We run front desks in hotels, offices and hospitals, and want a self-driving guide robot that greets visitors on a large touchscreen and leads them to where they are going.
We will own the robots, run them every day and repair them ourselves.

1. Volume: 300 a year. Works cost below EUR 7,000 each, with no more than EUR 60,000 for all tooling.
2. Screen: a 31.5 inch upright touchscreen. Seated and standing visitors must reach all of it, so it lies between 450 and 1,350 mm above the floor.
3. Size: it passes doors of 800 mm clear width and turns round on the spot. That means at most 700 mm across in any direction. Staff must see over it, so at most 1.6 m high. At most 75 kg.
4. Travel: at least 0.9 m/s on level floors. It climbs ramps of 1 in 12, stands on them without power, and crosses door sills of 8 mm.
5. Shift: eight hours at an average of 120 W, then a full charge within seven hours with nobody present.
6. Safety: it notices feet and low obstacles, and from full speed stops short of a descending stair. Anyone can stop it by hand, even if its software has hung.
7. Stability: it stays upright under a steady push of 100 N at 1.2 m height.
8. Looks: from the front, no screws show, and the running gear is covered down to 40 mm above the floor.
9. Repair: our technicians exchange a battery or a broken screen on site, with hand tools, within an hour. A broken screen must not cost us the housing.
10. Surroundings: indoors, 10 to 35 °C.
11. Maker: a sheet-metal and plastics-forming shop. It can buy in moulded parts up to about 300 mm long, but nothing larger.

The designer's answer:

**What the ramp, the shift and the push ask for**

At the 75 kg limit, a ramp of 1 in 12 pulls back with 75 × 9.81 × 0.083 = 61 N. Rolling resistance at 2% adds 15 N. On wheels of 84 mm radius that is 3.2 N m each. The shift needs 8 × 120 = 960 Wh. The push of 100 N at 1.2 m is 120 N m about the floor. That is the hardest demand on a slim column, and it pulls against the door width and the clean front.

**A round column that turns about its middle**

Two driven wheels stand on an axle through the centre of a round body 600 mm across, so the robot turns on the spot within a circle of about 660 mm. An axle 200 mm further back would leave more room for the battery, but the same body would then sweep a circle 1 m across.

Castors carry the rest. One ahead and one behind would be cheapest. The tipping line would then run from castor to drive wheel, only 121 mm from the centre with the castor 161 mm ahead. Four castors put the front line 161 mm ahead.

The rear pair stands 290 mm apart and swings in arches cut through the skirt's side. The same arches at the front would break the look, so the front pair is only 170 mm apart, where its swing nicks the skirt's rounded foot up to 34 mm above the floor. This costs stability. Two legs, 12 mm off the floor beside the drive wheels, catch a sideways lean.

**Keeping the drive wheels on the floor**

Six rigid wheels would leave the driven ones hanging at a sill. Each hub motor therefore sits in a milled aluminium carrier that slides 10 mm up and down on two 12 mm hardened guides. Two springs of 3.2 N/mm, compressed 17 mm, give 54 N each. With about 4.5 kg of unsprung parts, each tyre carries some 152 N, so the two driven wheels hold about half the weight.

The tyre's middle is 50.5 mm outside the guides. In normal running each carrier sees 152 × 0.0505 = 7.7 N m, so bushes 36 mm apart on two guides take 107 N each, against a rating of 410 N. If the robot leans with all 60 kg on one wheel, they take 413 N, which is slightly over that dynamic rating, but within the static one of about 600 N that this standard size has.

The hub motors give 6 N m rated and 13.2 N m peak, so no reducer is needed. At 684 degrees a second they run 1.0 m/s. Their spring-applied brakes hold 8 N m together; the ramp asks 61 × 0.084 = 5.1 N m. Dowels in the guides' end blocks set the wheels parallel.

**Three plates and a mast**

A steel base plate, a steel castor plate and an aluminium deck are stacked on turned posts. The plates are laser-cut, which needs no tooling. Steel stays low, where weight helps. The deck in steel would add about 4 kg, higher up.

The battery sinks through the deck into a well, 95 mm behind the axle. It partly balances the screen module, about 12 kg and 127 mm ahead.

Shells that carried the screen would save the mast, but then the rear shell could not come off for repair. So a welded mast of 25 × 25 × 2 mm steel tube carries screen and electronics. A push of 100 N at 1.2 m, 987 mm above the tubes' feet, gives 49 N m in each upright. Over 1,200 mm³ that is 41 MPa, and the steel yields at 235 MPa.

**A screen that comes out whole**

The screen leans back 15 degrees. The line square to its middle then reaches 1.13 m height at 1 m distance, near a seated visitor's eye. An upright screen would face 0.87 m.

Glass bonded to the shell would be simple, but one crack would then cost the shell. Instead the glass is taped to a 2 mm aluminium frame. Frame, glass, display and cradle are built as one unit. Eight nuts and four screws hold it, all reached from behind, and it lifts out forward. It also covers the crown's screws, so none shows.

**Large skins without large moulds**

Moulds for shells 1.17 m tall are beyond both the tooling budget and the maker. Front shell, rear shell, hatch and skirt are thermoformed ABS with 3 mm walls, trimmed by routing or milling, and painted. This asks for draft and for no undercuts, so the column splits at its widest part, with 3 degrees on each side there.

Sheet-metal brackets and tabs replace moulded bosses. The frame's M4 studs pass the front shell in 5.5 mm holes. Over the 950 mm between the end studs, ABS grows about 0.95 mm more than aluminium in 15 K, and the holes allow 1.5 mm.

The vent duct and two of the crown's three pieces carry ledges, bosses or tubes that forming cannot give. All four are under 300 mm, so they are moulded.

**Seeing feet and stairs**

A lidar on top would miss legs and low furniture. It looks out through a slot 23 mm high, 178 mm above the floor, and so meets shins. Feet and lower things are left to the depth camera below the screen, which sees the floor from 430 mm ahead of the skirt. A second depth camera sits in the crown.

Two sensors watch the floor 545 mm ahead of the front castors. From 1 m/s, with 0.1 s of delay and 1.5 m/s², the robot stops in 0.10 + 0.33 = 0.43 m. Switch strips behind the skirt's front rim and round the glass trigger a stop on contact. They give only 5 and 3 mm, though, and even from a creep of 0.15 m/s the robot needs 15 + 7.5 = 22.5 mm. Deeper strips must take up that distance. Three red buttons, wired in series, cut the drive and drop the brakes through their own contacts. One on the back alone would leave someone in front to reach round the column, so each side has one too, 1.05 m up, where a seated visitor reaches it.

**Power and leads**

The 25.6 V, 40 Ah battery holds 1,024 Wh. Domed contacts in the skirt meet a dock. The power and controller boards and both computers stand on two folded trays that face backward. Many of their cables run through printed rings. Each motor lead has a slack loop for the wheel's travel. All leads of the rear shell meet in one plug, which is reached through the hatch.

**Building it and getting back in**

The drop sensors and drive modules go on the base plate first, then the castor plate, posts, slot and deck. The skirt rises from below with the rear castors swung inward. The mast, front shell, trays, battery, crown and screen follow, and the rear shell and its hatch close it.

For a battery, a technician opens the hatch, pulls the plug, undoes the rear shell's thirteen screws and takes off one strap. A drive is a workshop job: skirt and base plate must come off, with the robot slung from the mast. The base plate's four long screws run through the castor plate too. It weighs 6.5 kg with its castors, and carries the battery. So that it can't drop with them, four more posts hang it from the deck by screws of their own.

**Check against the brief**

The model that follows doesn't yet have the wider stance, the foot sensors and the larger battery asked for here. These three hold up its release, as do the other changes, sums, tests and prices still open in this text.

1. Cost: not costed. Formed shells, laser-cut plates, bought drives and only four small moulds serve it. Before release, the robot must be priced at 300 a year against the EUR 7,000, and moulds, forming tools and jigs against the EUR 60,000.
2. Screen: met, 529 to 1,203 mm.
3. Size and mass: met, 600 mm wide and deep, 1,414 mm high, about 60 kg by estimate. In turning it sweeps about 660 mm, because the screen's lower corners stand 212 mm out and 250 mm ahead of the axis.
4. Speed: met, 1.0 m/s. Ramp and holding: met by calculation, with 3.2 of 6 N m at each wheel and 5.1 of 8 N m at the brakes. At the ramp's foot the drive wheels hang 7 mm lower and still grip with about 106 N, at a friction of 0.5, where 76 N is needed. Sill: to be tested. The front castors need about 140 N of thrust, and the tyres grip with about 152 N at a friction of 0.5. If they slip, stiffer suspension springs must press them down harder.
5. Shift: missed over the battery's life. A new one lasts 1,024 / 120 = 8.5 hours; once it has lost 6% of its capacity, the shift falls short. Charge: met at the dock, which gives 9 A. The robot, awake with its screen dark, takes about 2 A of that, so 40 Ah / 7 A = 5.7 hours. The battery must grow to 50 Ah, which is 1,024 Wh at 80% capacity, and the dock to 11 A: 50 / 9 = 5.6 hours. Its fit in the well has to be worked out.
6. Stairs: met on distance; sensing on dark or shiny floors is to be tested. Hand stop: met, without software, from behind and from both sides. For someone in front, the side buttons stand 0.18 m behind the glass at their height, and their red heads show past the shell. Foot detection: to be tested, and missed below the lidar within 430 mm of the skirt, where the depth camera doesn't see the floor. Short-range sensors low in the skirt's front must cover this gap; their aim has to be worked out and tested, and their openings will show.
7. Push: missed. Pushed forward, the column leans until the drive wheels have dropped 10 mm. The weight then has 133 mm of lever left: 589 × 0.133 = 78 N m, or 65 N at 1.2 m. Standing switched on, it gives way above 60 N, so from ahead or behind it should roll first; that is to be tested. A steady push from the side can still overturn it. This is the price of keeping the front castors inside the closed skirt. Castors and legs must stand further out, under a wider skirt, until every side keeps 120 / 589 = 204 mm of lever after the lean. This has to be worked out within the 700 mm circle, and may still cost the closed front; the drive wheels' reach at a ramp's foot and the stop before a stair must then be calculated anew.
8. Looks: met, 34 mm at the worst place in front; the wider stance must keep it so. The crown cap is up to 5.7 mm thick at its chin's ends, and may show sink marks; how to core these ends further has to be settled with the moulder before the mould is cut.
9. Repair: the housing survives a broken screen; the hour is to be tested.
10. Temperature: the shell's growth between the studs is allowed for; its growth above its feet, and the electronics, are to be tested at 35 °C.
11. Maker: met, the longest moulding is under 300 mm.

design.py (build123d, millimetres) builds the pieces and their assembly, and ends with product, the parts list, where each made piece names the folder of its shop programs. Its other words: bodies: what moves as one, the first standing still; joins: how the copies of a body hold; joints: a tree, each at 0 in the pose drawn; stops: copies that meet at the end of a range; rolls: how it runs on the floor; springs: their two ends; cables: drawn only; order: each copy with the way it comes from, and how far; show: about six seconds of the product at work; along: threaded on before the wire is fixed; yearly: how many are made in a year; spec: the ratings, loads, sizes and flows of such a product; drives: what moves each axis. Part 1 of 4:

FILE: design.py
"""Guide and reception robot: a formed ABS column with a 31.5 inch touchscreen, on two sprung hub motors and four castors."""

import functools
import math
from bisect import bisect

from build123d import *


# ---------------------------------------------------------------- skin
WALL = 3  # formed shells
GLUE = 0.1  # bond line between a shell and what is bonded into it
DRAFT = 3  # of the shells' sides at the seam
SEAM_Y = 10  # front and rear shell meet here
SEAM_GAP = 0.5
SLOT_Z = (178, 201)  # lidar slot between skirt and shells
SHELL_TOP = 1372
BODY_ROWS = [  # height, half width, depth ahead of the seam, fullness of the front; depth behind the seam
    (190, 297, 302, 2.08, 287), (265, 300, 303, 2.2, 290), (340, 298, 295, 2.5, 288), (460, 291, 312, 2.85, 283),
    (580, 283, 324, 2.97, 275), (740, 273, 320, 3.05, 262), (900, 263, 296, 3.1, 244), (1050, 256, 258, 3.1, 221),
    (1150, 248, 220, 3, 200), (1230, 235, 185, 2.9, 177), (1290, 210, 150, 2.8, 149), (1335, 177, 115, 2.7, 119),
    (1385, 114, 70, 2.6, 68)]
RIM_R = 7  # blend between the front shell's flat and its sides

# The shield's plane: x across, v up from the shield's chin, w out of its front.
LEAN = 15
CHIN = (-286, 353)
FACE = Plane((0, *CHIN), x_dir=(1, 0, 0), z_dir=(0, -math.cos(math.radians(LEAN)), math.sin(math.radians(LEAN))))
SHIELD_T = 3
TAPE_T = 1
TAPE_GAP = 0.3  # inside the glass's edge, and round the frame's window and the smile
FRAME_W = -SHIELD_T - TAPE_T  # front of the frame that carries the glass, the safety edge and the display
FRAME_T = 2
FRAME_INSET = 0.5  # behind the safety edge's outside
FRAME_MARGIN = 1  # round the lit area
FLAT_W = FRAME_W - FRAME_T  # outside of the shell's flat
FLAT_BACK_W = FLAT_W - WALL
SHIELD_EDGE = [(0, 0), (91, 16), (157, 58), (199, 114), (222, 183), (234, 264), (242, 390), (246, 610), (243, 750),
               (236, 845), (224, 915), (202, 972), (164, 1021), (124, 1054)]
NOTCH_EDGE = [(50, 1020), SHIELD_EDGE[-1]]  # the crown's chin sits in it
SAFETY_EDGE = (6, 7, 2.5)  # hollow rubber switch, the shield's black border: width, height, corner. It stands 3 proud of the glass
GLASS_GAP = 1  # to the safety edge and the crown
GLASS_TIP_V = 1046  # its two tips are ground blunt
LEAD_HOLE = (8, 10)  # passes the safety edge's plug through frame and shell: v and diameter
SCREEN_V = 531  # middle of the screen
LIT_AREA = (392.8, 698.4)
LCD = (408, 713, 1.5)  # its glass
PANEL = (420, 725, 25)  # its chassis
AIR_GAP = 5  # between the cover glass and the LCD, which touches nothing but its own chassis
PANEL_W = -SHIELD_T - AIR_GAP - LCD[2]  # the chassis' front
GASKET = 5  # square foam strip between the frame and the chassis' rim, squeezed to 3.5
PANEL_BOSS = (12, 7.5)  # on its back, for M4: diameter and height
PANEL_SCREWS = [(x, v) for x in (-195, 195) for v in (-245, 0, 245)]
WINDOW_ROOM = 2  # round the display and its cradle, which go in through the shell
WINDOW_CORNER = 4
WINDOW_R = 186  # inside the smile, for the floor camera and the stair sensors
TAIL_V = SCREEN_V + PANEL[1] / 2 + 2  # the touch film's tail leaves the glass here
TAIL_SLOT = (24, 3)  # in the frame
TAIL_ROOM = 3  # the tape keeps this far from that slot
M3_SINK = 6.8  # countersinks
M4_SINK = 9
FLOOR_CAMERA = (90, 25, 25)  # behind the shield, between smile and screen
FLOOR_CAMERA_DIP = 10  # below level: it sees the floor from 430 ahead of the skirt, and a table top from 630
FLOOR_CAMERA_SCREWS = 45  # between its two M3
CAMERA_WINDOW = (112, 38, 4)
CAMERA_WINDOW_V = 103
FILTER = (204, 52, 8)  # over the windows of floor camera and stair sensors
FILTER_V = 101
STAIR_SENSOR = (30, 21, 13)  # two, behind the glass: they meet the floor 710 ahead of the axle, in line with the tyres
STAIR_EARS = (46, 2, 38)  # length, thickness, between its two M3
STAIR_LENSES = (8, 13)  # diameter and pitch
STAIR_TAB = (48, 20, 31)  # on the cradle's lower flange: width, length before and after its bend
STAIR_TAB_AT = (72, 134)  # its bend
STAIR_AIM = (12, 60)  # the tab's slant and its bend
STAIR_SEAT = 19  # from the bend to the sensor's middle
STAIR_WINDOW = (26, 23, 3)
STAIR_WINDOW_DROP = 41.5  # below the bend
SMILE_LOWER = [(0, 23), (76, 37), (141, 76), (170, 115), (184, 148)]
SMILE_UPPER = [(0, 44), (66, 54), (124, 84), (160, 119), (183, 149)]
SMILE_LAMPS = 27
SMILE_PITCH = 4.3  # degrees from lamp to lamp
SMILE_R = 205  # of the row of lamps
SMILE_CENTRE_V = 239
SMILE_SLOT = 7  # light window in shell and frame
SMILE_BOARD_W = 20
SMILE_ANGLE = SMILE_PITCH * (SMILE_LAMPS - 1) / 2
BOARD_T = 1.6

CROWN_ROWS = [(1372.3, 130, 82), (1380, 118, 77), (1388, 109, 72), (1396, 103, 68), (1405, 100, 65), (1420, 98, 62)]  # height, half width; depth
CROWN_ROOM = [(1371, 127, 80), (1380, 114, 74), (1388, 105.5, 69), (1396, 100, 65), (1405, 97.5, 62.5), (1420, 95.5, 59.5)]
CROWN_TOP = [(0, 1094.5), (29, 1099), (66, 1094), (132, 1082)]  # groove, hump, and the arc down over the ear
MOULD_WALL = 2.5
MOULD_DRAFT = 1
MOULD_R = 1.5  # inside corners between walls
CAP_R = 1  # the same in the cap's narrow pockets and under the insert
ROOT_R = 0.6  # at the roots of bosses and of the cap's chin
HOOD_GATE = (125.2, 3, 2.4, 2)  # under a front end of its rim, where no shell lies below: x, y, width and depth
CROWN_RIM = (128.7, 81.5)  # half width and depth: the hood's wall ends in a land 0.75 high, not in a feather edge
CROWN_BACK_W = FLAT_BACK_W - GLUE - 1  # cap and hood meet here
CROWN_SCOOP = (180, 3)  # round the pinhole: radius and depth
DISH_W = -8
INSERT_W = -3
DISH_MOUTH = [(0, 1062), (42, 1082.5), (96, 1082.5), (104, 1066), (117, 1054), (92, 1033), (52, 1021.7)]
DISH_FLOOR = [(0, 1061.7), (42.3, 1082.2), (94, 1082.2), (88, 1067), (81, 1053), (68, 1036), (52, 1022.5)]
DISH_LEDGE = 3.5
INSERT_BACK = [(0, 1061.4), (42.5, 1081.9), (93.3, 1081.9), (87.6, 1067), (80.6, 1053), (67.6, 1036.3), (51.9, 1022.8)]
INSERT_EASE = 0.5  # its back edge clears the dish's round corner
INSERT_GATE = (65, 8, 1.1)  # on its upper edge: x, width and depth
GATE_ROOM = 1  # round that gate's vestige
INSERT_FRONT = [(0, 1061.2), (42.7, 1081.7), (90, 1081.7), (85, 1068), (78, 1054), (65, 1038), (50, 1024.5)]
BROW_POCKET = [(0, 1064.3), (41, 1084.5), (88, 1084.5), (97, 1083.8), (97, 1086.3), (29, 1096), (0, 1091.5)]  # behind the cap
CHEEK_POCKET = [(68, 1024.4), (98, 1035.3), (118, 1052), (110, 1080), (95.5, 1080), (89, 1052)]
CHEEK_TOE = [(59, 1023.2), (78, 1027), (78, 1035)]  # the cheek's pocket runs out in this shallower one
TOE_DEPTH = 3
POCKET_CORNERS = (1.2, 2.5)  # of the brow's pocket and of a cheek's
POCKET_BLENDS = (10, 3)  # of the creases in their floors
CAP_FOOT_V = 1058.2  # above the shell's top edge
LENS_V = 1046
LENSES = [(-28, 13), (2, 10), (28, 13)]  # x and opening: projector, colour camera, infrared camera
GRILLE = (65, 1058, 54)  # x, v and slant of each microphone grille
GRILLE_HOLES = (1.6, 3.4, 8, 3)  # size, pitch, along, across
PINHOLE = (1086, 3.5)
CAPSULES = [(-70, 1065), (70, 1065), (0, PINHOLE[0])]  # microphones
CAPSULE = (6, 2.5)
BOOT = (9, 5.2)  # seals each capsule to its opening, drawn unsqueezed
CAMERA = (80, 20, 20)
CAMERA_SCREWS = [(-47, 1038), (47, 1038)]
CAMERA_EAR_W = -16
MIC_SCREWS = [(-14, 1072), (14, 1072)]
TONGUE = (108, 996, 28)  # behind the shell's flat: width, lower edge, height
TONGUE_W = FLAT_BACK_W - GLUE - 3  # its back
CROWN_SCREWS = [(-45, 1005), (45, 1005)]  # bare once the screen is out
SHELL_STUDS = [(s * x, v) for x, v in ((70, 25), (226, 330), (227, 720), (120, 975)) for s in (-1, 1)]  # the frame's, nutted behind the shell's flat
STUD = (4, 12)  # flush-head clinch stud
FLANGE_NUT = (7, 4.6, 10, 0.8)  # M4: over its flats, height, flange, its thickness

SKIRT_Z = 28
SKIRT_ARC = (-118, 236, 420)  # centre and radius of its side
SKIRT_FOOT_R = 24
SKIRT_MOUTH_R = 201
SKIRT_MOUTH_H = 38  # the rear castors swing in arches
SKIRT_SCREWS = [(sx * x, sy * y) for x, y in ((17, 214), (190, 108)) for sx in (-1, 1) for sy in (-1, 1)]
CLIFFS = [(0, -222), (-150, -165), (150, -165), (0, 222)]  # drop sensors for creeping: where they look straight down
CLIFF = (14, 16, 14)  # head
CLIFF_EAR = (32, 3)  # reach and thickness
CLIFF_SCREWS = (15, 26)  # from the lens
CLIFF_LENS = (9, 10, 12)  # barrel, its hole in the base plate and in the skirt
REAR_SENSOR_Z = 150
SONAR_TURNS = (-16, 16)  # the dock receiver sits between them
REAR_SENSOR = (18, 15, 24, 4)  # M18 barrel, its length, bezel, its height
SENSOR_HOLE = REAR_SENSOR[0] + 0.5
REAR_DROP_Z = 120  # two drop sensors look astern, outside the rear castors' tracks
REAR_DROP_TURNS = (-27, 27)
REAR_DROP_BEZEL = (24, 7)  # its wedge and its height: with the skirt's overhang the beam dips 40 degrees
CONTACT_Z = 105  # charging contacts and socket
CONTACT_TURNS = (-8, 8)
SOCKET_TURN = 55
SOCKET_HOLE = 16.5  # GX16
CONTACT = (24, 14, 18)  # head, its height, M6 stem: the dome stands clear of the skirt's overhang, and meets an upright pad
CONTACT_STACK = (3.1, 4.7, 9.9, 10.7)  # depths of washer, nut, terminal and lock nut
CONTACT_EDGES = (11, 0.7)  # dome and tip
CONTACT_RELIEF = (4.6, 2)

FLOOR_T = 3  # floor of the slot
FLOOR_R = 293
FLOOR_MOUTH_R = 250
BAND_T = 3
BAND_H = SLOT_Z[1] - SLOT_Z[0] - 0.5
FRONT_BAND = (144, 356, 51.5)  # centre's y, outer radius, half angle: set back, so that the lidar sees 230 degrees
REAR_BAND = (0, FLOOR_R, 106)
STRIP = (6, 12)  # lamp strip behind each band
BUMPER = (8, 6, 71)  # hollow switch strip on the floor's edge, behind the skirt's rim; it switches at 1 and gives 5: depth, height, half angle
BUMPER_R = 294  # it lies on the rim's inside
NIBS = (8, 294.4, (-10, 90, 190))  # on the floor's edge, they centre the rim: radius, reach, degrees from +x
SLOT_SPACERS = [(s * x, y) for s in (-1, 1) for x, y in ((86, -178), (223, -103), (256, 69), (175, 199))]
SLOT_SPACER = (10, 0.5)  # diameter and edge
LIDAR_Y = -250
LIDAR = (50, 42)  # body: side and height
LIDAR_HOOD = (41, 35, 23)
LIDAR_Z = 135
LIDAR_SCREWS = 38  # square of M3

HATCH = (280, 380, 25)  # opening: width, height, corner
HATCH_Z = 590
HATCH_GAP = 0.8
HATCH_SCREWS = (20, 178)  # degrees from the back, and height from its middle
SLOT_W = 4  # vents
SLOT_PITCH = 9
INLETS = [(x, 485 + k * SLOT_PITCH, 84) for x in (-50, 50) for k in range(6)]  # middle and length
VENT_X = 45  # fans and loudspeakers
VENT_Y = 184
FAN_Z = 1060
SPEAKER_Z = 965
FAN = (80, 25, 71.5, 76)  # standard 80 mm fan: frame, depth, hole pitch, bore
SPEAKER = (66, 33, 53, 58)  # frame, depth, hole pitch, cone
VENT_PLATE = (2 * VENT_X + FAN[0] + 8, FAN_Z - SPEAKER_Z + FAN[0] + 2, 3)
VENT_PLATE_Z = (FAN_Z + SPEAKER_Z) / 2 + 4
DUCT_WALL = 3.7  # at its tubes' roots
SPEAKER_SEAL = 1.2  # the card ring on its flange
STOPS = [(1200, 0, 0.5), (1050, 75, 0.6), (1050, -75, 0.6)]  # stop buttons: height, degrees from the back, and how far the flat nut stands off the shell's curved inside
BUTTON_Z = 845
BUTTON_TURNS = (10, -10)  # power, and brake release
PANEL_HOLE = 22.5  # IEC 60947-5-1, 22 mm
NUT_PANEL = 2  # the wall for which their makers draw the buttons' and the socket's nuts
TAB_W = 24  # tabs that are bonded into the shells
TAB_GAP = 0.35  # a flat tab stands this far off a shell's curved inside
SEAM_TAB = (9, 12, 28, 9)  # from its nut to the end and to the bend, bonded length, angle
SEAM_SCREWS = {420: 0.3, 690: 0.3, 960: 0.6}  # height, and how far the tab stands off there
TOP_SEAM_TAB = (9, 13, 26, 11)
TOP_SEAM_SCREWS = {1140: 0.6}
CROWN_TAB = (9, 13.5, 16, -15)  # ties the hood to the rear shell
CROWN_TAB_Z = 1365
CROWN_TAB_GAP = 0.45
SEAM_SCREW_Y = 14  # behind the seam
HATCH_TAB = (9, 26)  # from a nut to the end, and between its nuts
SHELL_PLUG = (TAB_W, 44, 22)  # joins all the rear shell's leads, and is reached through the hatch
SHELL_PLUG_AT = (720, -42)  # height, and degrees from the back
BRACKET = (50, 38, 30, 3)  # at the shells' feet: length, wall to screw, height, lean
BRACKET_Z = 222
BRACKET_TURNS = {-1: (-84, -10, 10, 84), 1: (-62, -32, 32, 62)}  # the battery comes out between the rear ones

# ---------------------------------------------------------------- running gear
TRACK = 370
TYRE = (168, 45)
TREAD = (60, 2, 1.5, 20)  # cross grooves: count, width, depth, slant
TREAD_D = 154  # they run down the shoulders to here
AXLE_Z = TYRE[0] / 2
AXLE = (16, 58, 6, 14)  # diameter, length from the hub, shoulder, size over its flat
HUB_BACK = TYRE[1] / 2 + 2  # from the tyre's middle to the motor's cover
TRAVEL = 10  # of the suspension, each way
CARRIER = (40, 124, 66)
CARRIER_UP = 48  # its top above the axle
SADDLE = (58, 27)  # between the bushes: width, and height above the axle
CARRIER_X = TRACK / 2 - HUB_BACK - AXLE[2] - CARRIER[0] / 2
CLAMP = (CARRIER[0], 52, 14)
CLAMP_GAP = 0.5
CLAMP_SCREWS = (22, 34)
COUNTERBORE = (11, 7)  # for M6
GUIDE_Y = 45
GUIDE_D = 12
GUIDE_PLAY = 0.01  # ground shafting, h6
STOP_SLEEVE = (22, 12.2, 0.5)  # leads the spring and backs the upper buffer: outside, bore, edge
GUIDE_SEAT = 6
GUIDE_THREAD = 14
GUIDE_EDGE = 0.6
LEAD_IN = 0.5  # of seats and bores
BUSH = (21, 30)  # linear ball bush LM12UU: outside and length
BUSH_BORE = BUSH[0] + 0.03  # room for the retaining compound
BUFFER = (22, 3)  # rubber washers that end the travel
BLOCK = (30, CARRIER[1], 18)  # end blocks
BLOCK_R = 5
BLOCK_SCREW_Y = 18
DOWEL = (4, 12, 3.5)  # ISO 2338: diameter, length, and how far it stands out. Two in each block set the wheels parallel
DOWEL_Y = 30
DOWEL_HOLES = (3.98, 4.03)  # reamed: in the block, and in the plates
DOWEL_SLOT = (5, DOWEL_HOLES[1])  # takes each block's rear dowel: it holds the wheel's direction, and leaves the dowels' distance free
SPRING = (30, 2.5, 6, 68)
BRAKE = (84, 16)  # inside each hub
FRONT_CASTOR = (85, -176)  # lengthwise
REAR_CASTOR = (145, 176)
CASTORS_AT = [(s * x, y) for s in (-1, 1) for x, y in (FRONT_CASTOR, REAR_CASTOR)]
REAR_CASTOR_TURN = 45  # of its top plate, to clear the skirt
ROLLER = (63, 45, 13)  # diameter, width over both tyres, room between them
CASTOR_H = 90
CASTOR_TRAIL = 15
CASTOR_TOP = (70, 3, 56)  # plate, its thickness, square of M6
CASTOR_ROOM = 53
LEG = (20, 12, 3)  # anti-tip legs outside the drive wheels: diameter, clearance over the floor, chamfer
LEGS_AT = [(-232, 30), (232, 30)]
LEG_THREAD = 14
LEG_ROOM = 13  # in the skirt
LEG_H = CASTOR_H - LEG[1]

# ---------------------------------------------------------------- frame
PLATE_T = 4
CASTOR_PLATE_T = 6
CASTOR_PLATE_TOP = CASTOR_H + CASTOR_PLATE_T
SHEET_T = 2
BEND_R = 2
BASE_Z = SKIRT_Z + WALL
BASE_TOP = BASE_Z + PLATE_T
BASE_R = 232
BASE_CORNER = 2
BASE_EDGE = 0.3  # its underside's edges, which a hand can reach, are broken so far
WHEEL_ROOM = (157, 224, 82)  # from x, to x, half length
DECK_Z = SLOT_Z[1]
DECK_TOP = DECK_Z + PLATE_T
DECK_R = 286
POST_AT = (160, 105)
POST_D = 20
POST_THREAD = 22
POST_EDGE = 1
HANGERS_AT = [(s * x, y) for s in (-1, 1) for x, y in ((75, -118), (195, 108))]  # four more posts: they hold the castor plate when the base plate is off
TAP_ROOM = 4  # core hole beyond a blind thread
POST_H = DECK_Z - CASTOR_PLATE_TOP
SPACER_H = CASTOR_H - BASE_TOP
GUIDE_Z = (BASE_TOP + BLOCK[2] - GUIDE_SEAT, DECK_Z - BLOCK[2] + GUIDE_SEAT)
SLEEVE_Z = AXLE_Z + CARRIER_UP + TRAVEL + BUFFER[1]
SPRING_Z = (AXLE_Z + CARRIER_UP, DECK_Z - BLOCK[2])
CASTOR_PLATE = [(124, -214), (168, -128), (236, -118), (254, -60), (254, 60), (236, 118), (186, 128), (197, 176), (147, 226), (100, 212)]  # half of its outline
DRIVE_WINDOW = (60, 222, 92)  # in it: from x, to x, half length
CABLE_WINDOW = (156, (160, 68))  # in it, under the battery: y of its middle, and size
HUB_WINDOW = (-128, (84, 60))  # and just ahead of the sensor hub's front plugs
BATTERY = (200, 280, 160)
BATTERY_Y = 95  # balances the display, so that the centre of mass lies over the axle
TRAY_SPACER = (10, 9, 0.5)  # lifts the battery's tray over the motors' axles: diameter, height, edge
TRAY_Z = CASTOR_PLATE_TOP + TRAY_SPACER[1]
BATTERY_Z = TRAY_Z + SHEET_T
TRAY_EARS = [(s * x, y) for s in (-1, 1) for x, y in ((40, -152), (112, 105))]  # their screws, from the battery's middle
TRAY_EAR = 24
TRAY_SIDE_LIP = 198  # long
TRAY_LIP = 20
TRAY_END_LIP = 44  # wide
STRAP = (40, 116, 122)  # width, at y, screws at x
PAD = (24, 5, 3.5)  # foam: length, thickness, squeezed to. It is drawn free, into both strap and battery
PAD_X = 82
LIDAR_BRACKET = (50, -178, -210)  # width, foot from y, leg at y
LIDAR_BRACKET_SCREWS = [(-15, -191), (15, -191)]
GROMMET = (25, 21, 28, 1.6)  # hole, bore, flange, its thickness: every lead passes with its plug on
GROMMET_AT = (122, 78)
DOCK_GROMMET = (-125, 160)
GROMMETS = [*((x * GROMMET_AT[0], y * GROMMET_AT[1]) for x in (-1, 1) for y in (-1, 1)), DOCK_GROMMET]
TUBE = (25, 2, 3)  # square tube: side, wall, corner
RIVET_NUT = (7, 10, 1, 12, 5.5)  # M5: hole, head, its thickness, length under it, thread
SETTING = 3  # each way, in the slots that take up the welded mast's tolerance
VENT_HOLE = 4  # lets the welding gas out
FOOT = (36, 250, 8)
MAST_X = POST_AT[0]
MAST_Y = -14
RAIL_L = 365
RAIL_V = (235, 824)  # the two rails under the cradle
LUG = (64, 25, 4)  # welded on each end of these rails
LUG_X = 177
RAIL_SCREW_X = 197  # outside the uprights and the trays, where a key reaches from behind
MIDDLE_RAIL_Z = 845
CRADLE_W = PANEL_W - PANEL[2] - PANEL_BOSS[1] - SHEET_T  # its back
RAIL_W = CRADLE_W - LUG[2]  # the rails' front
CRADLE_END = PANEL[1] / 2 + 5  # its end walls, from the screen's middle
CRADLE_FLANGE = (280, 20)
CRADLE_WINDOW = (320, 240, 30)
CRADLE_WINDOWS_V = (SCREEN_V - 135, SCREEN_V + 145)
CAMERA_BRACKET = (70, 200, 139, 36)  # width, v of its top and of its bend, length of its arm
CAMERA_BRACKET_SCREWS = [(-20, 186), (20, 186)]
CRADLE_STUDS = [(x, SCREEN_V + s * (CRADLE_END + 12)) for x in (-125, -47, 47, 125) for s in (-1, 1)]
ARM_END = FACE.from_local_coords((0, RAIL_V[0], RAIL_W - TUBE[0]))
UPRIGHT_Z = DECK_TOP + FOOT[2]
TOP_RAIL_FOOT = FACE.from_local_coords((0, RAIL_V[1] - TUBE[0] / 2, 0))
UPRIGHT_L = TOP_RAIL_FOOT.Z - (MAST_Y - TOP_RAIL_FOOT.Y) * math.tan(math.radians(LEAN)) - UPRIGHT_Z
ARM_L = MAST_Y - TUBE[0] / 2 - ARM_END.Y
CLEAR = {3: 3.4, 4: 4.5, 5: 5.5, 6: 6.6, 8: 9}  # ISO 273, medium
CLINCH = {3: (4.2, 6.3, 1.5), 4: (5.4, 7.9, 2), 5: (6.4, 8.7, 2)}  # hole, body, height
INSERT = (4, 5)  # M3, heat-set: hole and length

# ---------------------------------------------------------------- electrics
# The trays' plane, seen from behind: a to the right, b up from the floor, c off the sheet.
TRAY = Plane((0, MAST_Y + TUBE[0] / 2 + RIVET_NUT[2] + SHEET_T, 0), x_dir=(-1, 0, 0), z_dir=(0, 1, 0))
TRAY_W = 2 * MAST_X + TUBE[0]
TRAY_B = {"power": (403, 820), "computer": (870, 1120)}
TRAY_BOLT = 22  # from each end
TRAY_FLANGE = 15
STANDOFF = (4.2, 10)
BOARD_C = STANDOFF[1] - SHEET_T
BOARD_EDGE = 5  # to the middle of the mounting holes
PLUG = (14, 9, 8)
EAR = (9, 2)  # a unit's mounting ear at each end: width and thickness
EAR_HOLE = 8  # from the ear's ends
RING = (46, 88, 14, 5)  # cable ring: width, height, length, wall
RING_A = 121
RING_B = {"power": 673, "computer": 972}
RING_SCREW = 14
UNITS = {  # tray, middle, size over the ears, plugs
    "Motor driver": ("power", (-40, 465), (150, 97, 31), {"supply": (-20, 36), "left": (-55, -36), "right": (55, -36), "can": (-45, 20), "halt": (-50, 38)}),
    "Main breaker": ("power", (85, 465), (68, 76, 40), {"in": (0, -28), "out": (0, 28)}),
    "Navigation computer": ("power", (55, 755), (138, 110, 38), {"supply": (25, -44), "control": (-45, -44), "floor": (50, -44), "lan": (-45, 44), "camera": (-20, 44)}),
    "Interface computer": ("computer", (-40, 1045), (168, 110, 30), {"supply": (55, -44), "lan": (0, -44), "video": (-35, -44), "touch": (-58, -44), "audio": (55, 44), "mic": (-35, 44)}),
    "Amplifier": ("computer", (85, 1045), (78, 100, 20), {"supply": (0, -40), "audio": (0, 44), "left": (-15, 0), "right": (15, 0)}),
    "Router": ("computer", (-20, 922), (138, 70, 25), {"supply": (45, 0), "lidar": (-45, -24), "navigation": (30, -24), "interface": (-20, 24)}),
    "Brake battery": ("computer", (100, 922), (84, 62, 28), {"lead": (0, -20)}),
    "Sensor hub": ("base", (0, -82), (146, 44, 18), {
        "bumper": (-54, -11), "cliff 2": (-36, -11), "edge": (-18, -11), "cliff 1": (0, -11), "stair 1": (18, -11), "cliff 3": (36, -11), "uplink": (54, -11),
        "drop 2": (-54, 11), "sonar 2": (-36, 11), "dock": (-18, 11), "cliff 4": (0, 11), "stair 2": (18, 11), "sonar 1": (36, 11), "drop 1": (54, 11)}),
}
BOARDS = {  # middle, size, plugs
    "Power board": ((0, 595), (230, 116), {
        "battery": (90, -44), "drive": (-24, -44), "dock": (90, 20), "socket": (78, 21.5), "button": (72, 49), "stop": (56, 49), "display": (38, 49),
        "interface": (25, 49), "amplifier": (-9, 49), "navigation": (-20, 49), "lidar": (-30, 49), "left fan": (-39, 49), "right fan": (-48, 49),
        "router": (-60, 49), "control": (-83, 49), "halt": (-90, -49), "release": (-72, -49), "backup": (-103, 36)}),
    "Controller board": ((-68, 750), (100, 80), {
        "power": (-11, -33), "usb": (28, -29), "sensors": (-28, 33), "driver": (-12, 33), "battery": (6, 33), "smile": (21, 33), "ring": (34, 33)}),
}

LOW = (Align.CENTER, Align.CENTER, Align.MIN)
HIGH = (Align.CENTER, Align.CENTER, Align.MAX)
SIDES = (-1, 1)
CORNERS = [(x, y) for x in SIDES for y in SIDES]


# ================================================================ the body's surface
def row_at(z):
    """Half width, front depth, fullness and rear depth at a height, on smooth curves through the rows."""
    spans = [b[0] - a[0] for a, b in zip(BODY_ROWS, BODY_ROWS[1:])]
    rates = [[(v - u) / h for u, v in zip(a, b)] for a, b, h in zip(BODY_ROWS, BODY_ROWS[1:], spans)]
    slopes = [rates[0], *([(p * k + q * h) / (h + k) for p, q in zip(a, b)] for a, b, h, k in zip(rates, rates[1:], spans, spans[1:]))]
    slopes.append([2 * p - q for p, q in zip(rates[-1], slopes[-1])])
    k = min(max(bisect([row[0] for row in BODY_ROWS], z) - 1, 0), len(spans) - 1)
    h, t = spans[k], (z - BODY_ROWS[k][0]) / spans[k]
    return [(1 + 2 * t) * (1 - t) ** 2 * a + t * (1 - t) ** 2 * h * p + t * t * (3 - 2 * t) * b + t * t * (t - 1) * h * q
            for a, b, p, q in zip(BODY_ROWS[k], BODY_ROWS[k + 1], slopes[k], slopes[k + 1])][1:]


def skin_point(z, turn, side):
    """A point of the front (side -1) or rear (1) shell; turn runs from -90 at one seam to 90 at the other."""
    half, front, full, back = row_at(z)
    depth, n = (front, full) if side < 0 else (back, 2)
    s, c = math.sin(math.radians(turn)), math.cos(math.radians(turn))
    r = (abs(s) ** n + abs(c) ** n) ** (-1 / n)
    return Vector((half - depth * r * c * math.tan(math.radians(DRAFT))) * r * s, SEAM_Y + side * depth * r * c, z)


def skin_plane(z, turn, side=1):
    """The plane that touches a shell there, with its z outward."""
    across = skin_point(z, turn + 0.1, side) - skin_point(z, turn - 0.1, side)
    upward = skin_point(z + 0.1, turn, side) - skin_point(z - 0.1, turn, side)
    return Plane(skin_point(z, turn, side), x_dir=across * -side, z_dir=across.cross(upward) * -side)


@functools.cache
def half_body(side, inset=0):
    """The solid inside one shell's outer face, or inset from it. It runs a little past the seam and both ends."""
    low, high, sections = SLOT_Z[1] - 6, SHELL_TOP + 8, []
    for step in range(0, 181, 5):
        z = low + (high - low) * (1 - math.cos(math.radians(step))) / 2  # closer together toward both ends
        points = []
        for turn in range(-96, 97, 8):
            at = skin_plane(z, turn, side)
            points.append(at.origin - Vector(at.z_dir.X, at.z_dir.Y) * (inset / (1 - at.z_dir.Z ** 2)))
        sections.append(Wire([Edge.make_spline(points, parameters=list(range(len(points)))), Edge.make_line(points[-1], points[0])]))
    return Solid.make_loft(sections)


@functools.cache
def front_body(inset=0):
    """The front half with the shield's flat cut on it, and the rim blended."""
    solid = half_body(-1, inset).split(FACE.offset(FLAT_W - inset), Keep.BOTTOM)
    flat = solid.faces().filter_by(FACE)[0]
    return solid.fillet(RIM_R - inset, flat.edges().filter_by(GeomType.LINE, reverse=True))


def both_sides(points):
    return [(-x, y) for x, y in reversed(points) if x] + list(points)


def rear_plane(z=0):
    """Behind the robot, looking at its back: x to the right, y up."""
    return Plane((0, 320, z), x_dir=(-1, 0, 0), z_dir=(0, 1, 0))


def skirt_plane(turn, height=CONTACT_Z):
    """The plane that touches the skirt, so many degrees from the back."""
    r, z, radius = SKIRT_ARC
    out = Vector(0, math.sqrt(radius ** 2 - (z - height) ** 2), height - z)
    return Plane(Rot(0, 0, turn) * Plane(Vector(0, r, z) + out, x_dir=(-1, 0, 0), z_dir=out).location)


def rear_sensors():
    """The dock receiver's place, then the sonars'."""
    return [skirt_plane(turn, REAR_SENSOR_Z) for turn in (0, *SONAR_TURNS)]


def rear_drops():
    return [skirt_plane(turn, REAR_DROP_Z) for turn in REAR_DROP_TURNS]


def stop_buttons():
    """On the back, then on each side."""
    return [skin_plane(z, turn) for z, turn, _ in STOPS]


def buttons():
    """The power button's place, then the brake release's."""
    return [skin_plane(BUTTON_Z, turn) for turn in BUTTON_TURNS]


def outlets():
    """Middle and length of the slots over the fans and loudspeakers."""
    slots = []
    for z, d, count in ((FAN_Z, FAN[3], 8), (SPEAKER_Z, SPEAKER[3], 6)):
        for k in range(count):
            rise = (k - (count - 1) / 2) * SLOT_PITCH
            slots += [(s * VENT_X, z + rise, round(math.sqrt((d - 4) ** 2 - 4 * rise ** 2))) for s in SIDES]
    return slots


# ================================================================ outlines in the shield's plane
def shield_outline():
    with BuildSketch() as outline:
        with BuildLine():
            Spline(both_sides(SHIELD_EDGE))
            notch = TangentArc(NOTCH_EDGE, tangent=(1, 0))
            mirror(notch, Plane.YZ)
            Line(both_sides(NOTCH_EDGE[:1]))
        make_face()
    return outline.sketch


def notch_outline(rise=20, lean=0):
    """The notch for the crown. It is closed above by sides that rise and lean in."""
    x, v = NOTCH_EDGE[-1]
    with BuildSketch() as outline:
        with BuildLine():
            notch = TangentArc(NOTCH_EDGE, tangent=(1, 0))
            mirror(notch, Plane.YZ)
            Line(both_sides(NOTCH_EDGE[:1]))
            Polyline((x, v), (x - lean, v + rise), (lean - x, v + rise), (-x, v))
        make_face()
    return outline.sketch


def glass_outline(inset=0):
    """Inside the safety edge, and clear of the crown."""
    gap, edge = GLASS_GAP + inset, Edge.make_spline([Vector(at) for at in both_sides(SHIELD_EDGE)])
    with BuildSketch() as notch:
        add(notch_outline())
        offset(amount=gap)
    with BuildSketch() as outline:
        with BuildLine():
            side = Spline([edge @ (k / 80) + (edge % (k / 80)).rotate(Axis.Z, 90) * (SAFETY_EDGE[0] + gap) for k in range(81)])
            Line(side @ 1, side @ 0)
        make_face()
        add(notch.sketch, mode=Mode.SUBTRACT)
        with Locations((0, GLASS_TIP_V - inset)):
            Rectangle(PANEL[0], 20, align=(Align.CENTER, Align.MIN), mode=Mode.SUBTRACT)
    return outline.sketch


def smile_outline(gap=0):
    with BuildSketch() as outline:
        with BuildLine():
            Spline(both_sides(SMILE_LOWER))
            Spline(both_sides(SMILE_UPPER))
            mirror(Line(SMILE_LOWER[-1], SMILE_UPPER[-1]), Plane.YZ)
        make_face()
        if gap:
            offset(amount=gap)
    return outline.sketch


def smile_slot(width, past):
    """A band along the lamps, which runs so many degrees past the last."""
    with BuildSketch() as outline:
        with BuildLine(mode=Mode.PRIVATE):
            arc = CenterArc((0, SMILE_CENTRE_V), SMILE_R, 270 - SMILE_ANGLE - past, 2 * (SMILE_ANGLE + past))
        SlotArc(arc, width)
    return outline.sketch


def filter_outline():
    with BuildSketch() as outline, Locations((0, FILTER_V)):
        RectangleRounded(*FILTER)
    return outline.sketch


def screen_window(gap=0, room=0):
    """Round the lit area, and the slot for the touch film's tail."""
    with BuildSketch() as outline:
        with Locations((0, SCREEN_V)):
            RectangleRounded(*(size + 2 * (FRAME_MARGIN + gap) for size in LIT_AREA), FRAME_MARGIN + gap)
        with Locations((0, TAIL_V)):
            SlotOverall(*(size + 2 * room for size in TAIL_SLOT))
    return outline.sketch


def shell_window():
    """All that hangs behind the frame goes in through it."""
    with BuildSketch() as outline:
        with Locations((0, SCREEN_V)):
            RectangleRounded(PANEL[0] + 2 * WINDOW_ROOM, PANEL[1] + 2 * WINDOW_ROOM, WINDOW_CORNER)
            RectangleRounded(CRADLE_FLANGE[0] + 2 * WINDOW_ROOM, 2 * (CRADLE_END + CRADLE_FLANGE[1] + WINDOW_ROOM), WINDOW_CORNER)
        with Locations((0, SMILE_CENTRE_V)):
            Circle(WINDOW_R)
    return outline.sketch


def stair_tabs():
    """At each tab's bend, in the middle of the sheet; it hangs toward -y."""
    return [Location((s * STAIR_TAB_AT[0], STAIR_TAB_AT[1], FLAT_W - SHEET_T / 2), (0, 0, s * STAIR_AIM[0])) for s in SIDES]


def stair_seats():
    """On each tab's face, with z along the sensor's beam."""
    return [at * Rot(STAIR_AIM[1], 0, 0) * Pos(0, -STAIR_SEAT, SHEET_T / 2) for at in stair_tabs()]


def stair_screws(height=0):
    return [at * Pos(s * STAIR_EARS[2] / 2, 0, height) for at in stair_seats() for s in SIDES]


def crown_face(points):
    """The insert's shape: a scoop in its top edge, and sides that sweep in to the bottom."""
    scoop, shoulder, ear, upper, waist, lower, foot = points
    with BuildSketch() as outline:
        with BuildLine():
            ThreePointArc((-shoulder[0], shoulder[1]), scoop, shoulder)
            side = [Line(shoulder, ear), ThreePointArc(ear, upper, waist), ThreePointArc(waist, lower, foot)]
            mirror(side, Plane.YZ)
            Line(both_sides([foot]))
        make_face()
    return outline.sketch


def crown_top(drop=0):
    """All that lies above the crown's top, seen square to the shield."""
    groove, hump, slope, end = [(x, v - drop) for x, v in CROWN_TOP]
    with BuildSketch() as outline:
        with BuildLine():
            ThreePointArc((-hump[0], hump[1]), groove, hump)
            mirror(ThreePointArc(hump, slope, end), Plane.YZ)
            Polyline(end, (end[0], end[1] + 70), (-end[0], end[1] + 70), (-end[0], end[1]))
        make_face()
    return outline.sketch


# ================================================================ shells
@functools.cache
def make_front_shell():
    with BuildPart() as shell:
        add(front_body())
        add(front_body(WALL), mode=Mode.SUBTRACT)
        with Locations((0, SEAM_Y - 200, SLOT_Z[1])):
            Box(700, 400, SHELL_TOP - SLOT_Z[1], align=LOW, mode=Mode.INTERSECT)
        with BuildSketch(FACE):
            add([shell_window(), smile_slot(SMILE_SLOT, 0.5), notch_outline()])
        extrude(amount=CROWN_BACK_W - 2, mode=Mode.SUBTRACT)
        with Locations(FACE.offset(FLAT_W)):  # under the shield
            with Locations(SHELL_STUDS):
                Hole(CLEAR[5] / 2, 6)  # M4, with room for the shell to grow when warm
            with Locations((0, LEAD_HOLE[0])):
                Hole(LEAD_HOLE[1] / 2, 6)
            with Locations(CROWN_SCREWS):
                CounterSinkHole(CLEAR[3] / 2, M3_SINK / 2, 6, 90)
    return shell.part


@functools.cache
def make_rear_shell():
    with BuildPart() as shell:
        add(half_body(1))
        add(half_body(1, WALL), mode=Mode.SUBTRACT)
        with Locations((0, SEAM_Y + SEAM_GAP + 200, SLOT_Z[1])):
            Box(700, 400, SHELL_TOP - SLOT_Z[1], align=LOW, mode=Mode.INTERSECT)
        with BuildSketch(rear_plane()):
            with Locations((0, HATCH_Z)):
                RectangleRounded(*HATCH)
            for x, z, length in outlets():
                with Locations((x, z)):
                    SlotOverall(length, SLOT_W)
        extrude(amount=-200, mode=Mode.SUBTRACT)
        with Locations(*stop_buttons(), *buttons()):
            Hole(PANEL_HOLE / 2, 8)
        with Locations(rear_screws()):
            Hole(CLEAR[4] / 2, 8)
    return shell.part


def bracket_planes(side):
    return [skin_plane(BRACKET_Z, turn, side) for turn in BRACKET_TURNS[side]]


def seam_screws(heights):
    return [skin_plane(z, s * math.degrees(math.acos(SEAM_SCREW_Y / row_at(z)[3]))) for s in SIDES for z in heights]


def tab_screws():
    """Each holds a hatch tab to the rear shell, in line with the hatch's own screw."""
    planes = []
    for at, (up, s) in zip(hatch_screws(), CORNERS):
        fall = at.to_local_coords(skin_point(at.origin.Z + up * HATCH_TAB[1], s * HATCH_SCREWS[0], 1)).Z
        planes.append(Plane(at.location * Pos(0, up * HATCH_TAB[1], fall)))
    return planes


def rear_screws():
    return bracket_planes(1) + seam_screws(SEAM_SCREWS) + seam_screws(TOP_SEAM_SCREWS) + [skin_plane(CROWN_TAB_Z, 0)] + tab_screws()


def hatch_screws():
    return [skin_plane(HATCH_Z + up * HATCH_SCREWS[1], s * HATCH_SCREWS[0]) for up, s in CORNERS]


def make_hatch():
    with BuildPart() as hatch:
        add(half_body(1))
        add(half_body(1, WALL), mode=Mode.SUBTRACT)
        with BuildSketch(rear_plane()):
            with Locations((0, HATCH_Z)):
                RectangleRounded(HATCH[0] - 2 * HATCH_GAP, HATCH[1] - 2 * HATCH_GAP, HATCH[2] - HATCH_GAP)
            for x, z, length in INLETS:
                with Locations((x, z)):
                    SlotOverall(length, SLOT_W, mode=Mode.SUBTRACT)
        extrude(amount=-200, mode=Mode.INTERSECT)
        with Locations(hatch_screws()):
            CounterSinkHole(CLEAR[4] / 2, M4_SINK / 2, 8, 90)
    return hatch.part


def skirt_body(inset=0, top=SLOT_Z[0]):
    r, z, radius = SKIRT_ARC
    with BuildPart() as body:
        with BuildSketch(Plane.XZ) as section:
            with Locations((r, z)):
                Circle(radius - inset)
            with Locations((0, SKIRT_Z + inset)):
                Rectangle(radius, top - SKIRT_Z - inset, align=Align.MIN, mode=Mode.INTERSECT)
            fillet(section.vertices().group_by(Axis.Y)[0].sort_by(Axis.X)[-1], SKIRT_FOOT_R - inset)
        revolve(axis=Axis.Z)
    return body.part


def skirt_mouth():
    with BuildSketch() as mouth:
        Circle(SKIRT_MOUTH_R)
        RectangleRounded(2 * WHEEL_ROOM[1], 2 * WHEEL_ROOM[2], 35)
        with Locations(CASTORS_AT):
            Circle(CASTOR_ROOM)
        with Locations(LEGS_AT):
            Circle(LEG_ROOM)
    return mouth.sketch


def make_skirt():
    with BuildPart() as skirt:
        add(skirt_body())
        add(skirt_body(WALL, SLOT_Z[0] + 1), mode=Mode.SUBTRACT)
        extrude(skirt_mouth(), SKIRT_Z + SKIRT_MOUTH_H, mode=Mode.SUBTRACT)
        with Locations([(x, y, SKIRT_Z) for x, y in SKIRT_SCREWS]):
            Hole(CLEAR[5] / 2, 6)
        with Locations([skirt_plane(turn) for turn in CONTACT_TURNS]):
            Hole(CLEAR[6] / 2, 8)
        with Locations(skirt_plane(SOCKET_TURN)):
            Hole(SOCKET_HOLE / 2, 8)
        with Locations([(x, y, SKIRT_Z) for x, y in CLIFFS]):
            Hole(CLIFF_LENS[2] / 2, 6)
        with Locations(rear_sensors() + rear_drops()):
            Hole(SENSOR_HOLE / 2, 8)
    return skirt.part


# ================================================================ duct behind the rear shell's vents
def vent_plane(z):
    """The face that carries the fans and loudspeakers, with its z toward the front."""
    return Plane((0, VENT_Y, z), x_dir=(1, 0, 0), z_dir=(0, -1, 0))


def drafted(radius, height, slope=MOULD_DRAFT):
    """A boss or tube that hangs from z = 0 and narrows on its way down."""
    return Solid.make_cone(radius, radius - height * math.tan(math.radians(slope)), height, -Plane.XY)


def bends_of(solid, least, most=180):
    """The edges at which the surface turns by so many degrees."""
    def turn(edge):
        normals = [face.normal_at(edge @ 0.5) for face in solid.faces() if edge in face.edges()]
        return normals[0].get_angle(normals[-1])
    return solid.edges().filter_by(lambda edge: least < turn(edge) < most)


def rooted(radius, height, root):
    """A boss or tube through the duct's plate, with a round root on the plate's back."""
    with BuildPart() as boss:
        add(drafted(radius, height))
        Cylinder(radius + root, VENT_PLATE[2], align=HIGH)
        fillet(boss.edges().filter_by_position(Axis.Z, -VENT_PLATE[2], -VENT_PLATE[2]).sort_by(SortBy.RADIUS)[0], root)
    return boss.part


def make_vent_duct():
    """On the vents' plane, with y the height from the floor."""
    with BuildPart() as duct:
        with BuildSketch(), Locations((0, VENT_PLATE_Z)):
            RectangleRounded(*VENT_PLATE[:2], 6)
        extrude(amount=-VENT_PLATE[2])
        for z, (_, _, pitch, bore), boss, pilot in ((FAN_Z, FAN, 3.6, 2.8), (SPEAKER_Z, SPEAKER, 3, 2.3)):
            with Locations((0, z)), GridLocations(2 * VENT_X, 0, 2, 1):
                add(rooted(bore / 2 + DUCT_WALL, 80, MOULD_R))
                add(drafted(bore / 2, 80, -MOULD_DRAFT), mode=Mode.SUBTRACT)
                with GridLocations(pitch, pitch, 2, 2):
                    add(rooted(boss, 10, ROOT_R))
                    if z == SPEAKER_Z:
                        Cylinder(3.4, SPEAKER_SEAL, align=LOW)
                        Cylinder(pilot / 2, SPEAKER_SEAL, align=LOW, mode=Mode.SUBTRACT)
                    add(drafted(pilot / 2, 10, -0.6), mode=Mode.SUBTRACT)
        add(vent_plane(0).to_local_coords(half_body(1, WALL + GLUE)), mode=Mode.INTERSECT)
    return duct.part


# ================================================================ shield, smile and crown
def make_shield():  # one pane, with the touch film laminated behind it; its black print is left off
    with BuildPart() as shield:
        extrude(glass_outline(), SHIELD_T, dir=(0, 0, 1))
    return shield.part


def make_shield_tape():  # bonds the glass to its frame, and to nothing else
    with BuildPart() as tape:
        with BuildSketch():
            add(glass_outline(TAPE_GAP))
            add([screen_window(TAPE_GAP, TAIL_ROOM), smile_outline(TAPE_GAP), filter_outline()], mode=Mode.SUBTRACT)
        extrude(amount=TAPE_T)
    return tape.part


def make_shield_frame():  # glass, safety edge, display and cradle make one unit on it, which is undone from behind and lifts out forward
    with BuildPart() as frame:
        with BuildSketch():
            add(shield_outline())
            offset(amount=-FRAME_INSET)
            add([screen_window(), smile_slot(SMILE_SLOT, 0.5)], mode=Mode.SUBTRACT)
            with Locations((0, CAMERA_WINDOW_V)):
                RectangleRounded(*CAMERA_WINDOW, mode=Mode.SUBTRACT)
            with Locations([at * Pos(0, -STAIR_WINDOW_DROP, -at.position.Z) for at in stair_tabs()]):
                RectangleRounded(*STAIR_WINDOW, mode=Mode.SUBTRACT)
            with Locations((0, LEAD_HOLE[0])):
                Circle(LEAD_HOLE[1] / 2, mode=Mode.SUBTRACT)
            with Locations(CRADLE_STUDS + SHELL_STUDS):
                Circle(STUD[0] / 2, mode=Mode.SUBTRACT)
        extrude(amount=FRAME_T)
    return frame.part


def make_safety_edge():  # its hollow and its contacts are left out
    width, height, corner = SAFETY_EDGE
    with BuildPart() as edge:
        with BuildLine():
            path = Spline(both_sides(SHIELD_EDGE))
        with BuildSketch(Plane(path @ 0, x_dir=Vector(0, 0, 1).cross(path % 0), z_dir=path % 0)) as section:
            Rectangle(width, height, align=Align.MIN)
            fillet(section.vertices().group_by(Axis.Y)[-1], corner)
        sweep(path=path)
    return edge.part


def make_display_gasket():  # keeps dust from the air gap. It is drawn free, into the display's rim
    with BuildPart() as gasket:
        with BuildSketch():
            Rectangle(*PANEL[:2])
            Rectangle(PANEL[0] - 2 * GASKET, PANEL[1] - 2 * GASKET, mode=Mode.SUBTRACT)
        extrude(amount=GASKET)
    return gasket.part


def make_camera_filter():  # black to the eye, clear to the infrared of floor camera and stair sensors
    with BuildPart() as pane:
        extrude(filter_outline(), TAPE_T)
    return pane.part


def make_smile_guide():
    with BuildPart() as guide:
        extrude(smile_outline(), TAPE_T, dir=(0, 0, 1))
    return guide.part


def make_smile_board():
    with BuildPart() as board:
        extrude(smile_slot(SMILE_BOARD_W, 0), BOARD_T, dir=(0, 0, 1))
    return board.part

@functools.cache
def crown_body(wall=0):
    """The solid inside the crown's outer face, or inside its wall."""
    with BuildPart() as body:
        for z, half, depth in CROWN_ROOM if wall else CROWN_ROWS:
            with BuildSketch(Plane((0, SEAM_Y, z))):
                Ellipse(half, depth)
        loft()
        back = -FACE.z_dir + FACE.y_dir * math.tan(math.radians(MOULD_DRAFT))
        extrude(FACE.offset(20) * crown_top(wall + 20 * math.tan(math.radians(MOULD_DRAFT))), 170, dir=back, mode=Mode.SUBTRACT)
    return body.part


def hood_room():
    with BuildPart() as room:
        add(crown_body(MOULD_WALL))
        split(bisect_by=FACE.offset(CROWN_BACK_W), keep=Keep.BOTTOM)
        mouths = room.faces().filter_by(GeomType.PLANE).edges()
        fillet([edge for edge in bends_of(room.solid(), 10) if edge not in mouths], MOULD_R)
    return room.part


def make_crown_hood():
    rim, rise = CROWN_ROWS[0][0], CROWN_ROWS[-1][0] - CROWN_ROWS[0][0]
    with BuildPart() as hood:
        add(crown_body())
        split(bisect_by=FACE.offset(CROWN_BACK_W), keep=Keep.BOTTOM)
        add(hood_room(), mode=Mode.SUBTRACT)
        for z in (-1, rise):
            with BuildSketch(Plane((0, SEAM_Y, rim + z))):
                Ellipse(*(size - z * math.tan(math.radians(DRAFT)) for size in CROWN_RIM))
        loft(mode=Mode.INTERSECT)
    return hood.part


def dish(w=0):
    return loft([Plane.XY.offset(w) * crown_face(DISH_MOUTH), Plane.XY.offset(w + DISH_W) * crown_face(DISH_FLOOR)], ruled=True, mode=Mode.PRIVATE)


def dish_hollow():
    with BuildPart() as hollow:
        add(dish())
        fillet(hollow.faces().sort_by(Axis.Z)[0].edges(), CAP_R)  # under the insert
    return hollow.part


def scoop(wall=0):
    radius, depth = CROWN_SCOOP
    return Solid.make_sphere(radius + wall, Plane((0, CROWN_TOP[0][1], radius - depth), x_dir=(0, 0, 1), z_dir=(0, 1, 0)))


def tapered(face, height):
    """A face drawn up along z with the mould's draft."""
    inner = face.outer_wire().offset_2d(-height * math.tan(math.radians(MOULD_DRAFT)))
    return Solid.make_loft([face.outer_wire(), Pos(0, 0, height) * inner], ruled=True)


def rounded_pocket(pocket, blend):
    """Its floor's creases are blended, and then the floor is rounded into the walls."""
    with BuildPart() as rounded:
        add(pocket)
        fillet(bends_of(rounded.solid(), 3, 40).filter_by(lambda edge: abs((edge % 0.5).Z) < 0.5), blend)
        fillet(bends_of(rounded.solid(), 40).filter_by(lambda edge: (edge @ 0.5).Z > CROWN_BACK_W + 0.01), CAP_R)
    return rounded.part


@functools.cache
def cap_pockets():
    depth = -CROWN_BACK_W - MOULD_WALL
    with BuildSketch(Plane.XY.offset(CROWN_BACK_W)) as brow:
        with BuildLine():
            ThreePointArc(both_sides(BROW_POCKET[:2]))
            mirror(Polyline(BROW_POCKET[1:]), Plane.YZ)
        make_face()
        fillet(brow.vertices(), POCKET_CORNERS[0])
    with BuildSketch(Plane.XY.offset(CROWN_BACK_W)) as cheek:
        with BuildLine():
            ThreePointArc(CHEEK_POCKET[:3])
            Polyline(CHEEK_POCKET[2:5])
            ThreePointArc(*CHEEK_POCKET[4:], CHEEK_POCKET[0])
        make_face()
        fillet(cheek.vertices(), POCKET_CORNERS[1])
    with BuildSketch(Plane.XY.offset(CROWN_BACK_W)) as toe:
        Polygon(CHEEK_TOE, align=None)
        fillet(toe.vertices(), POCKET_CORNERS[0])
    with BuildPart() as shallow:
        add(tapered(toe.sketch.face(), TOE_DEPTH))
        fillet(shallow.faces().sort_by(Axis.Z)[-1].edges(), CAP_R)
    with BuildPart() as beyond:  # the side's wall and all outside it
        with Locations((115, 0, CROWN_ROWS[0][0])):
            Box(50, 100, 50, align=LOW)
        add(crown_body(MOULD_WALL), mode=Mode.SUBTRACT)
    with BuildPart() as pockets:
        add(rounded_pocket(tapered(cheek.sketch.face(), depth) - dish(-MOULD_WALL) - FACE.to_local_coords(beyond.part), POCKET_BLENDS[1]))
        add(shallow.part)
        mirror(about=Plane.YZ)
        add(rounded_pocket(tapered(brow.sketch.face(), depth) - scoop(MOULD_WALL), POCKET_BLENDS[0]))
    return pockets.part


def gate_relief():
    """A notch from behind, through the cap's ledge and the wall above it: the vestige of the insert's gate stands free in it."""
    x, width, depth = INSERT_GATE
    with BuildSketch(Plane.XY.offset(CROWN_BACK_W)) as mouth, Locations((x, DISH_FLOOR[1][1])):
        Rectangle(width + 4 * GATE_ROOM, 3 * DISH_LEDGE)
    return tapered(mouth.sketch.face(), DISH_W + INSERT_EASE + depth + GATE_ROOM - CROWN_BACK_W)


def cove(radius, length):
    """A strip along x that rounds the inside corner between y and z. Its back reaches into both walls."""
    with BuildPart() as strip:
        with BuildSketch(Plane.YZ), Locations((radius, radius)):
            Rectangle(1.5 * radius, 1.5 * radius, align=Align.MAX)
            Circle(radius, mode=Mode.SUBTRACT)
        extrude(amount=length / 2, both=True)
    return strip.part


def make_crown_cap():
    """In the shield's coordinates. Its chin fills the shield's notch."""
    width, low, height = TONGUE
    with BuildSketch(Plane.XY.offset(CROWN_BACK_W)) as chin:
        add(notch_outline(9, 11))
        offset(amount=-0.3, kind=Kind.INTERSECTION)
    with BuildPart() as cap:
        add(FACE.to_local_coords(crown_body()))
        with Locations((0, low)):
            Box(300, 300, -CROWN_BACK_W, align=HIGH, mode=Mode.INTERSECT)
        split(bisect_by=Plane(Location((0, CAP_FOOT_V, CROWN_BACK_W), (-90 - MOULD_DRAFT, 0, 0))), keep=Keep.TOP)
        add(tapered(chin.sketch.face(), -CROWN_BACK_W))
        with BuildSketch(Plane.XY.offset(TONGUE_W)), Locations((0, low + height / 2)):
            RectangleRounded(width, height, 4)
        extrude(amount=FLAT_BACK_W - GLUE - TONGUE_W)
        for w, turn, radius in ((FLAT_BACK_W - GLUE, 90, ROOT_R), (CROWN_BACK_W, -90, CAP_R)):  # the tongue's root, front and back
            root = cap.edges().filter_by(Axis.X).filter_by_position(Axis.Z, w - 0.01, w + 0.01).filter_by_position(Axis.Y, low + 1, low + height + 1).sort_by(Axis.Y)[-1]
            with Locations(Location(root.center(), (turn, 0, 0))):
                add(cove(radius, root.length))
        add([dish_hollow(), scoop(), cap_pockets()], mode=Mode.SUBTRACT)
        add(gate_relief(), mode=Mode.SUBTRACT)
        with BuildSketch(Plane.XY.offset(DISH_W)):  # window inside the insert's ledge
            add(crown_face(DISH_FLOOR))
            offset(amount=-DISH_LEDGE)
        extrude(amount=CROWN_BACK_W - DISH_W, dir=(0, 0, 1), mode=Mode.SUBTRACT)
        with Locations([(x, v, TONGUE_W) for x, v in CROWN_SCREWS]):
            add(drafted(4.2, 3))
            Hole(INSERT[0] / 2, 4)
        with Locations([(x, v, -MOULD_WALL) for x, v in MIC_SCREWS]):
            add(drafted(2.6, -CROWN_BACK_W - MOULD_WALL))
        with Locations([(x, v, CROWN_BACK_W) for x, v in MIC_SCREWS]):
            Hole(0.9, 6)
        with Locations((0, PINHOLE[0])):
            Hole(PINHOLE[1] / 2, 8)
    return cap.part


def insert_pocket():
    with BuildPart() as pocket:
        with BuildSketch(Plane.XY.offset(DISH_W)):
            add(crown_face(INSERT_BACK))
            offset(amount=-DISH_LEDGE - 0.5)
        extrude(amount=INSERT_W - MOULD_WALL - DISH_W, dir=(0, 0, 1))
    return pocket.part


def make_crown_insert():
    size, pitch, along, across = GRILLE_HOLES
    with BuildPart() as insert:
        loft([Plane.XY.offset(DISH_W + INSERT_EASE) * crown_face(INSERT_BACK), Plane.XY.offset(INSERT_W) * crown_face(INSERT_FRONT)], ruled=True)
        loft([Plane.XY.offset(DISH_W) * offset(crown_face(INSERT_BACK), -INSERT_EASE, kind=Kind.INTERSECTION, mode=Mode.PRIVATE),
              Plane.XY.offset(DISH_W + INSERT_EASE) * crown_face(INSERT_BACK)], ruled=True)
        add(insert_pocket(), mode=Mode.SUBTRACT)
        with Locations([(x, v, INSERT_W - MOULD_WALL) for x, v in CAMERA_SCREWS]):
            add(drafted(3, INSERT_W - MOULD_WALL - CAMERA_EAR_W))
            add(drafted(1.1, INSERT_W - MOULD_WALL - CAMERA_EAR_W, -0.6), mode=Mode.SUBTRACT)
        for x, opening in LENSES:
            with Locations((x, LENS_V, INSERT_W)):
                CounterSinkHole(opening / 2 - 0.5, opening / 2 + 0.5, 3, 90)
        for s in SIDES:
            with Locations(Location((s * GRILLE[0], GRILLE[1], INSERT_W), (0, 0, s * GRILLE[2]))):
                Box(pitch * along + 2, pitch * across + 1, 1, mode=Mode.SUBTRACT)
                with GridLocations(pitch, pitch, along, across):
                    Hole(size / 2, MOULD_WALL + 0.2)
    return insert.part


# ================================================================ the lit slot
def make_slot_floor():
    with BuildSketch() as mouth:
        Circle(FLOOR_MOUTH_R)
        with Locations((0, FRONT_BAND[0])):
            Circle(FRONT_BAND[1] - 35, mode=Mode.INTERSECT)
        with Locations((0, BATTERY_Y)):
            RectangleRounded(BATTERY[0] + 8, BATTERY[1] + 8, 6)
    with BuildPart() as floor:
        with BuildSketch():
            Circle(FLOOR_R)
            for turn in NIBS[2]:
                with PolarLocations(NIBS[1] - NIBS[0], 1, turn):
                    Circle(NIBS[0])
            add(mouth.sketch, mode=Mode.SUBTRACT)
            with Locations((0, LIDAR_Y)):
                RectangleRounded(LIDAR[0] + 5, LIDAR[0] + 5, 6, mode=Mode.SUBTRACT)
            with Locations(SLOT_SPACERS):
                Circle(CLEAR[4] / 2, mode=Mode.SUBTRACT)
        extrude(amount=FLOOR_T)
        add(hoop(BUMPER_R, BUMPER[0], FLOOR_T, BUMPER[2] + 0.5), rotation=(0, 0, 180), mode=Mode.SUBTRACT)
    return floor.part


def hoop(radius, thickness, height, half_angle):
    """An upright arc about the origin, with its middle on +y."""
    with BuildPart() as arc:
        with BuildSketch(Plane.XZ.rotated((0, 0, 90 - half_angle))):
            with Locations((radius - thickness, 0)):
                Rectangle(thickness, height, align=Align.MIN)
        revolve(axis=Axis.Z, revolution_arc=2 * half_angle)
    return arc.part


def make_front_light_band():
    return hoop(FRONT_BAND[1], BAND_T, BAND_H, FRONT_BAND[2])


def make_rear_light_band():
    return hoop(REAR_BAND[1], BAND_T, BAND_H, REAR_BAND[2])


def make_front_lamp_strip():
    return hoop(FRONT_BAND[1] - BAND_T - 0.5, *STRIP, FRONT_BAND[2] - 4)


def make_rear_lamp_strip():
    return hoop(REAR_BAND[1] - BAND_T - 0.5, *STRIP, REAR_BAND[2] - 10)


def make_bumper_strip():
    return hoop(BUMPER_R, *BUMPER)


def sleeve(outside, bore, length, edge):
    with BuildPart() as piece:
        Cylinder(outside / 2, length, align=LOW)
        if edge:
            chamfer(piece.edges().filter_by(GeomType.CIRCLE), edge)
        Hole(bore / 2)
    return piece.part


def make_slot_spacer():
    return sleeve(SLOT_SPACER[0], CLEAR[4], SLOT_Z[1] - SLOT_Z[0], SLOT_SPACER[1])


def make_charge_contact():
    head, height, stem = CONTACT
    with BuildPart() as contact:
        Cylinder(head / 2, height, align=LOW)
        fillet(contact.edges().sort_by(Axis.Z)[-1], CONTACT_EDGES[0])
        Cylinder(CONTACT_RELIEF[0] / 2, CONTACT_RELIEF[1], align=HIGH)
        with Locations((0, 0, -stem)):
            Cylinder(3, stem - CONTACT_RELIEF[1], align=LOW)  # M6
        chamfer(contact.edges().sort_by(Axis.Z)[0], CONTACT_EDGES[1])
    return contact.part


# ================================================================ chassis plates
def quarters(at):
    return [(x * at[0], y * at[1]) for x, y in CORNERS]


def castor_tops():
    return [Location((x, y, CASTOR_H), (0, 0, REAR_CASTOR_TURN if y > 0 else 0)) for x, y in CASTORS_AT]
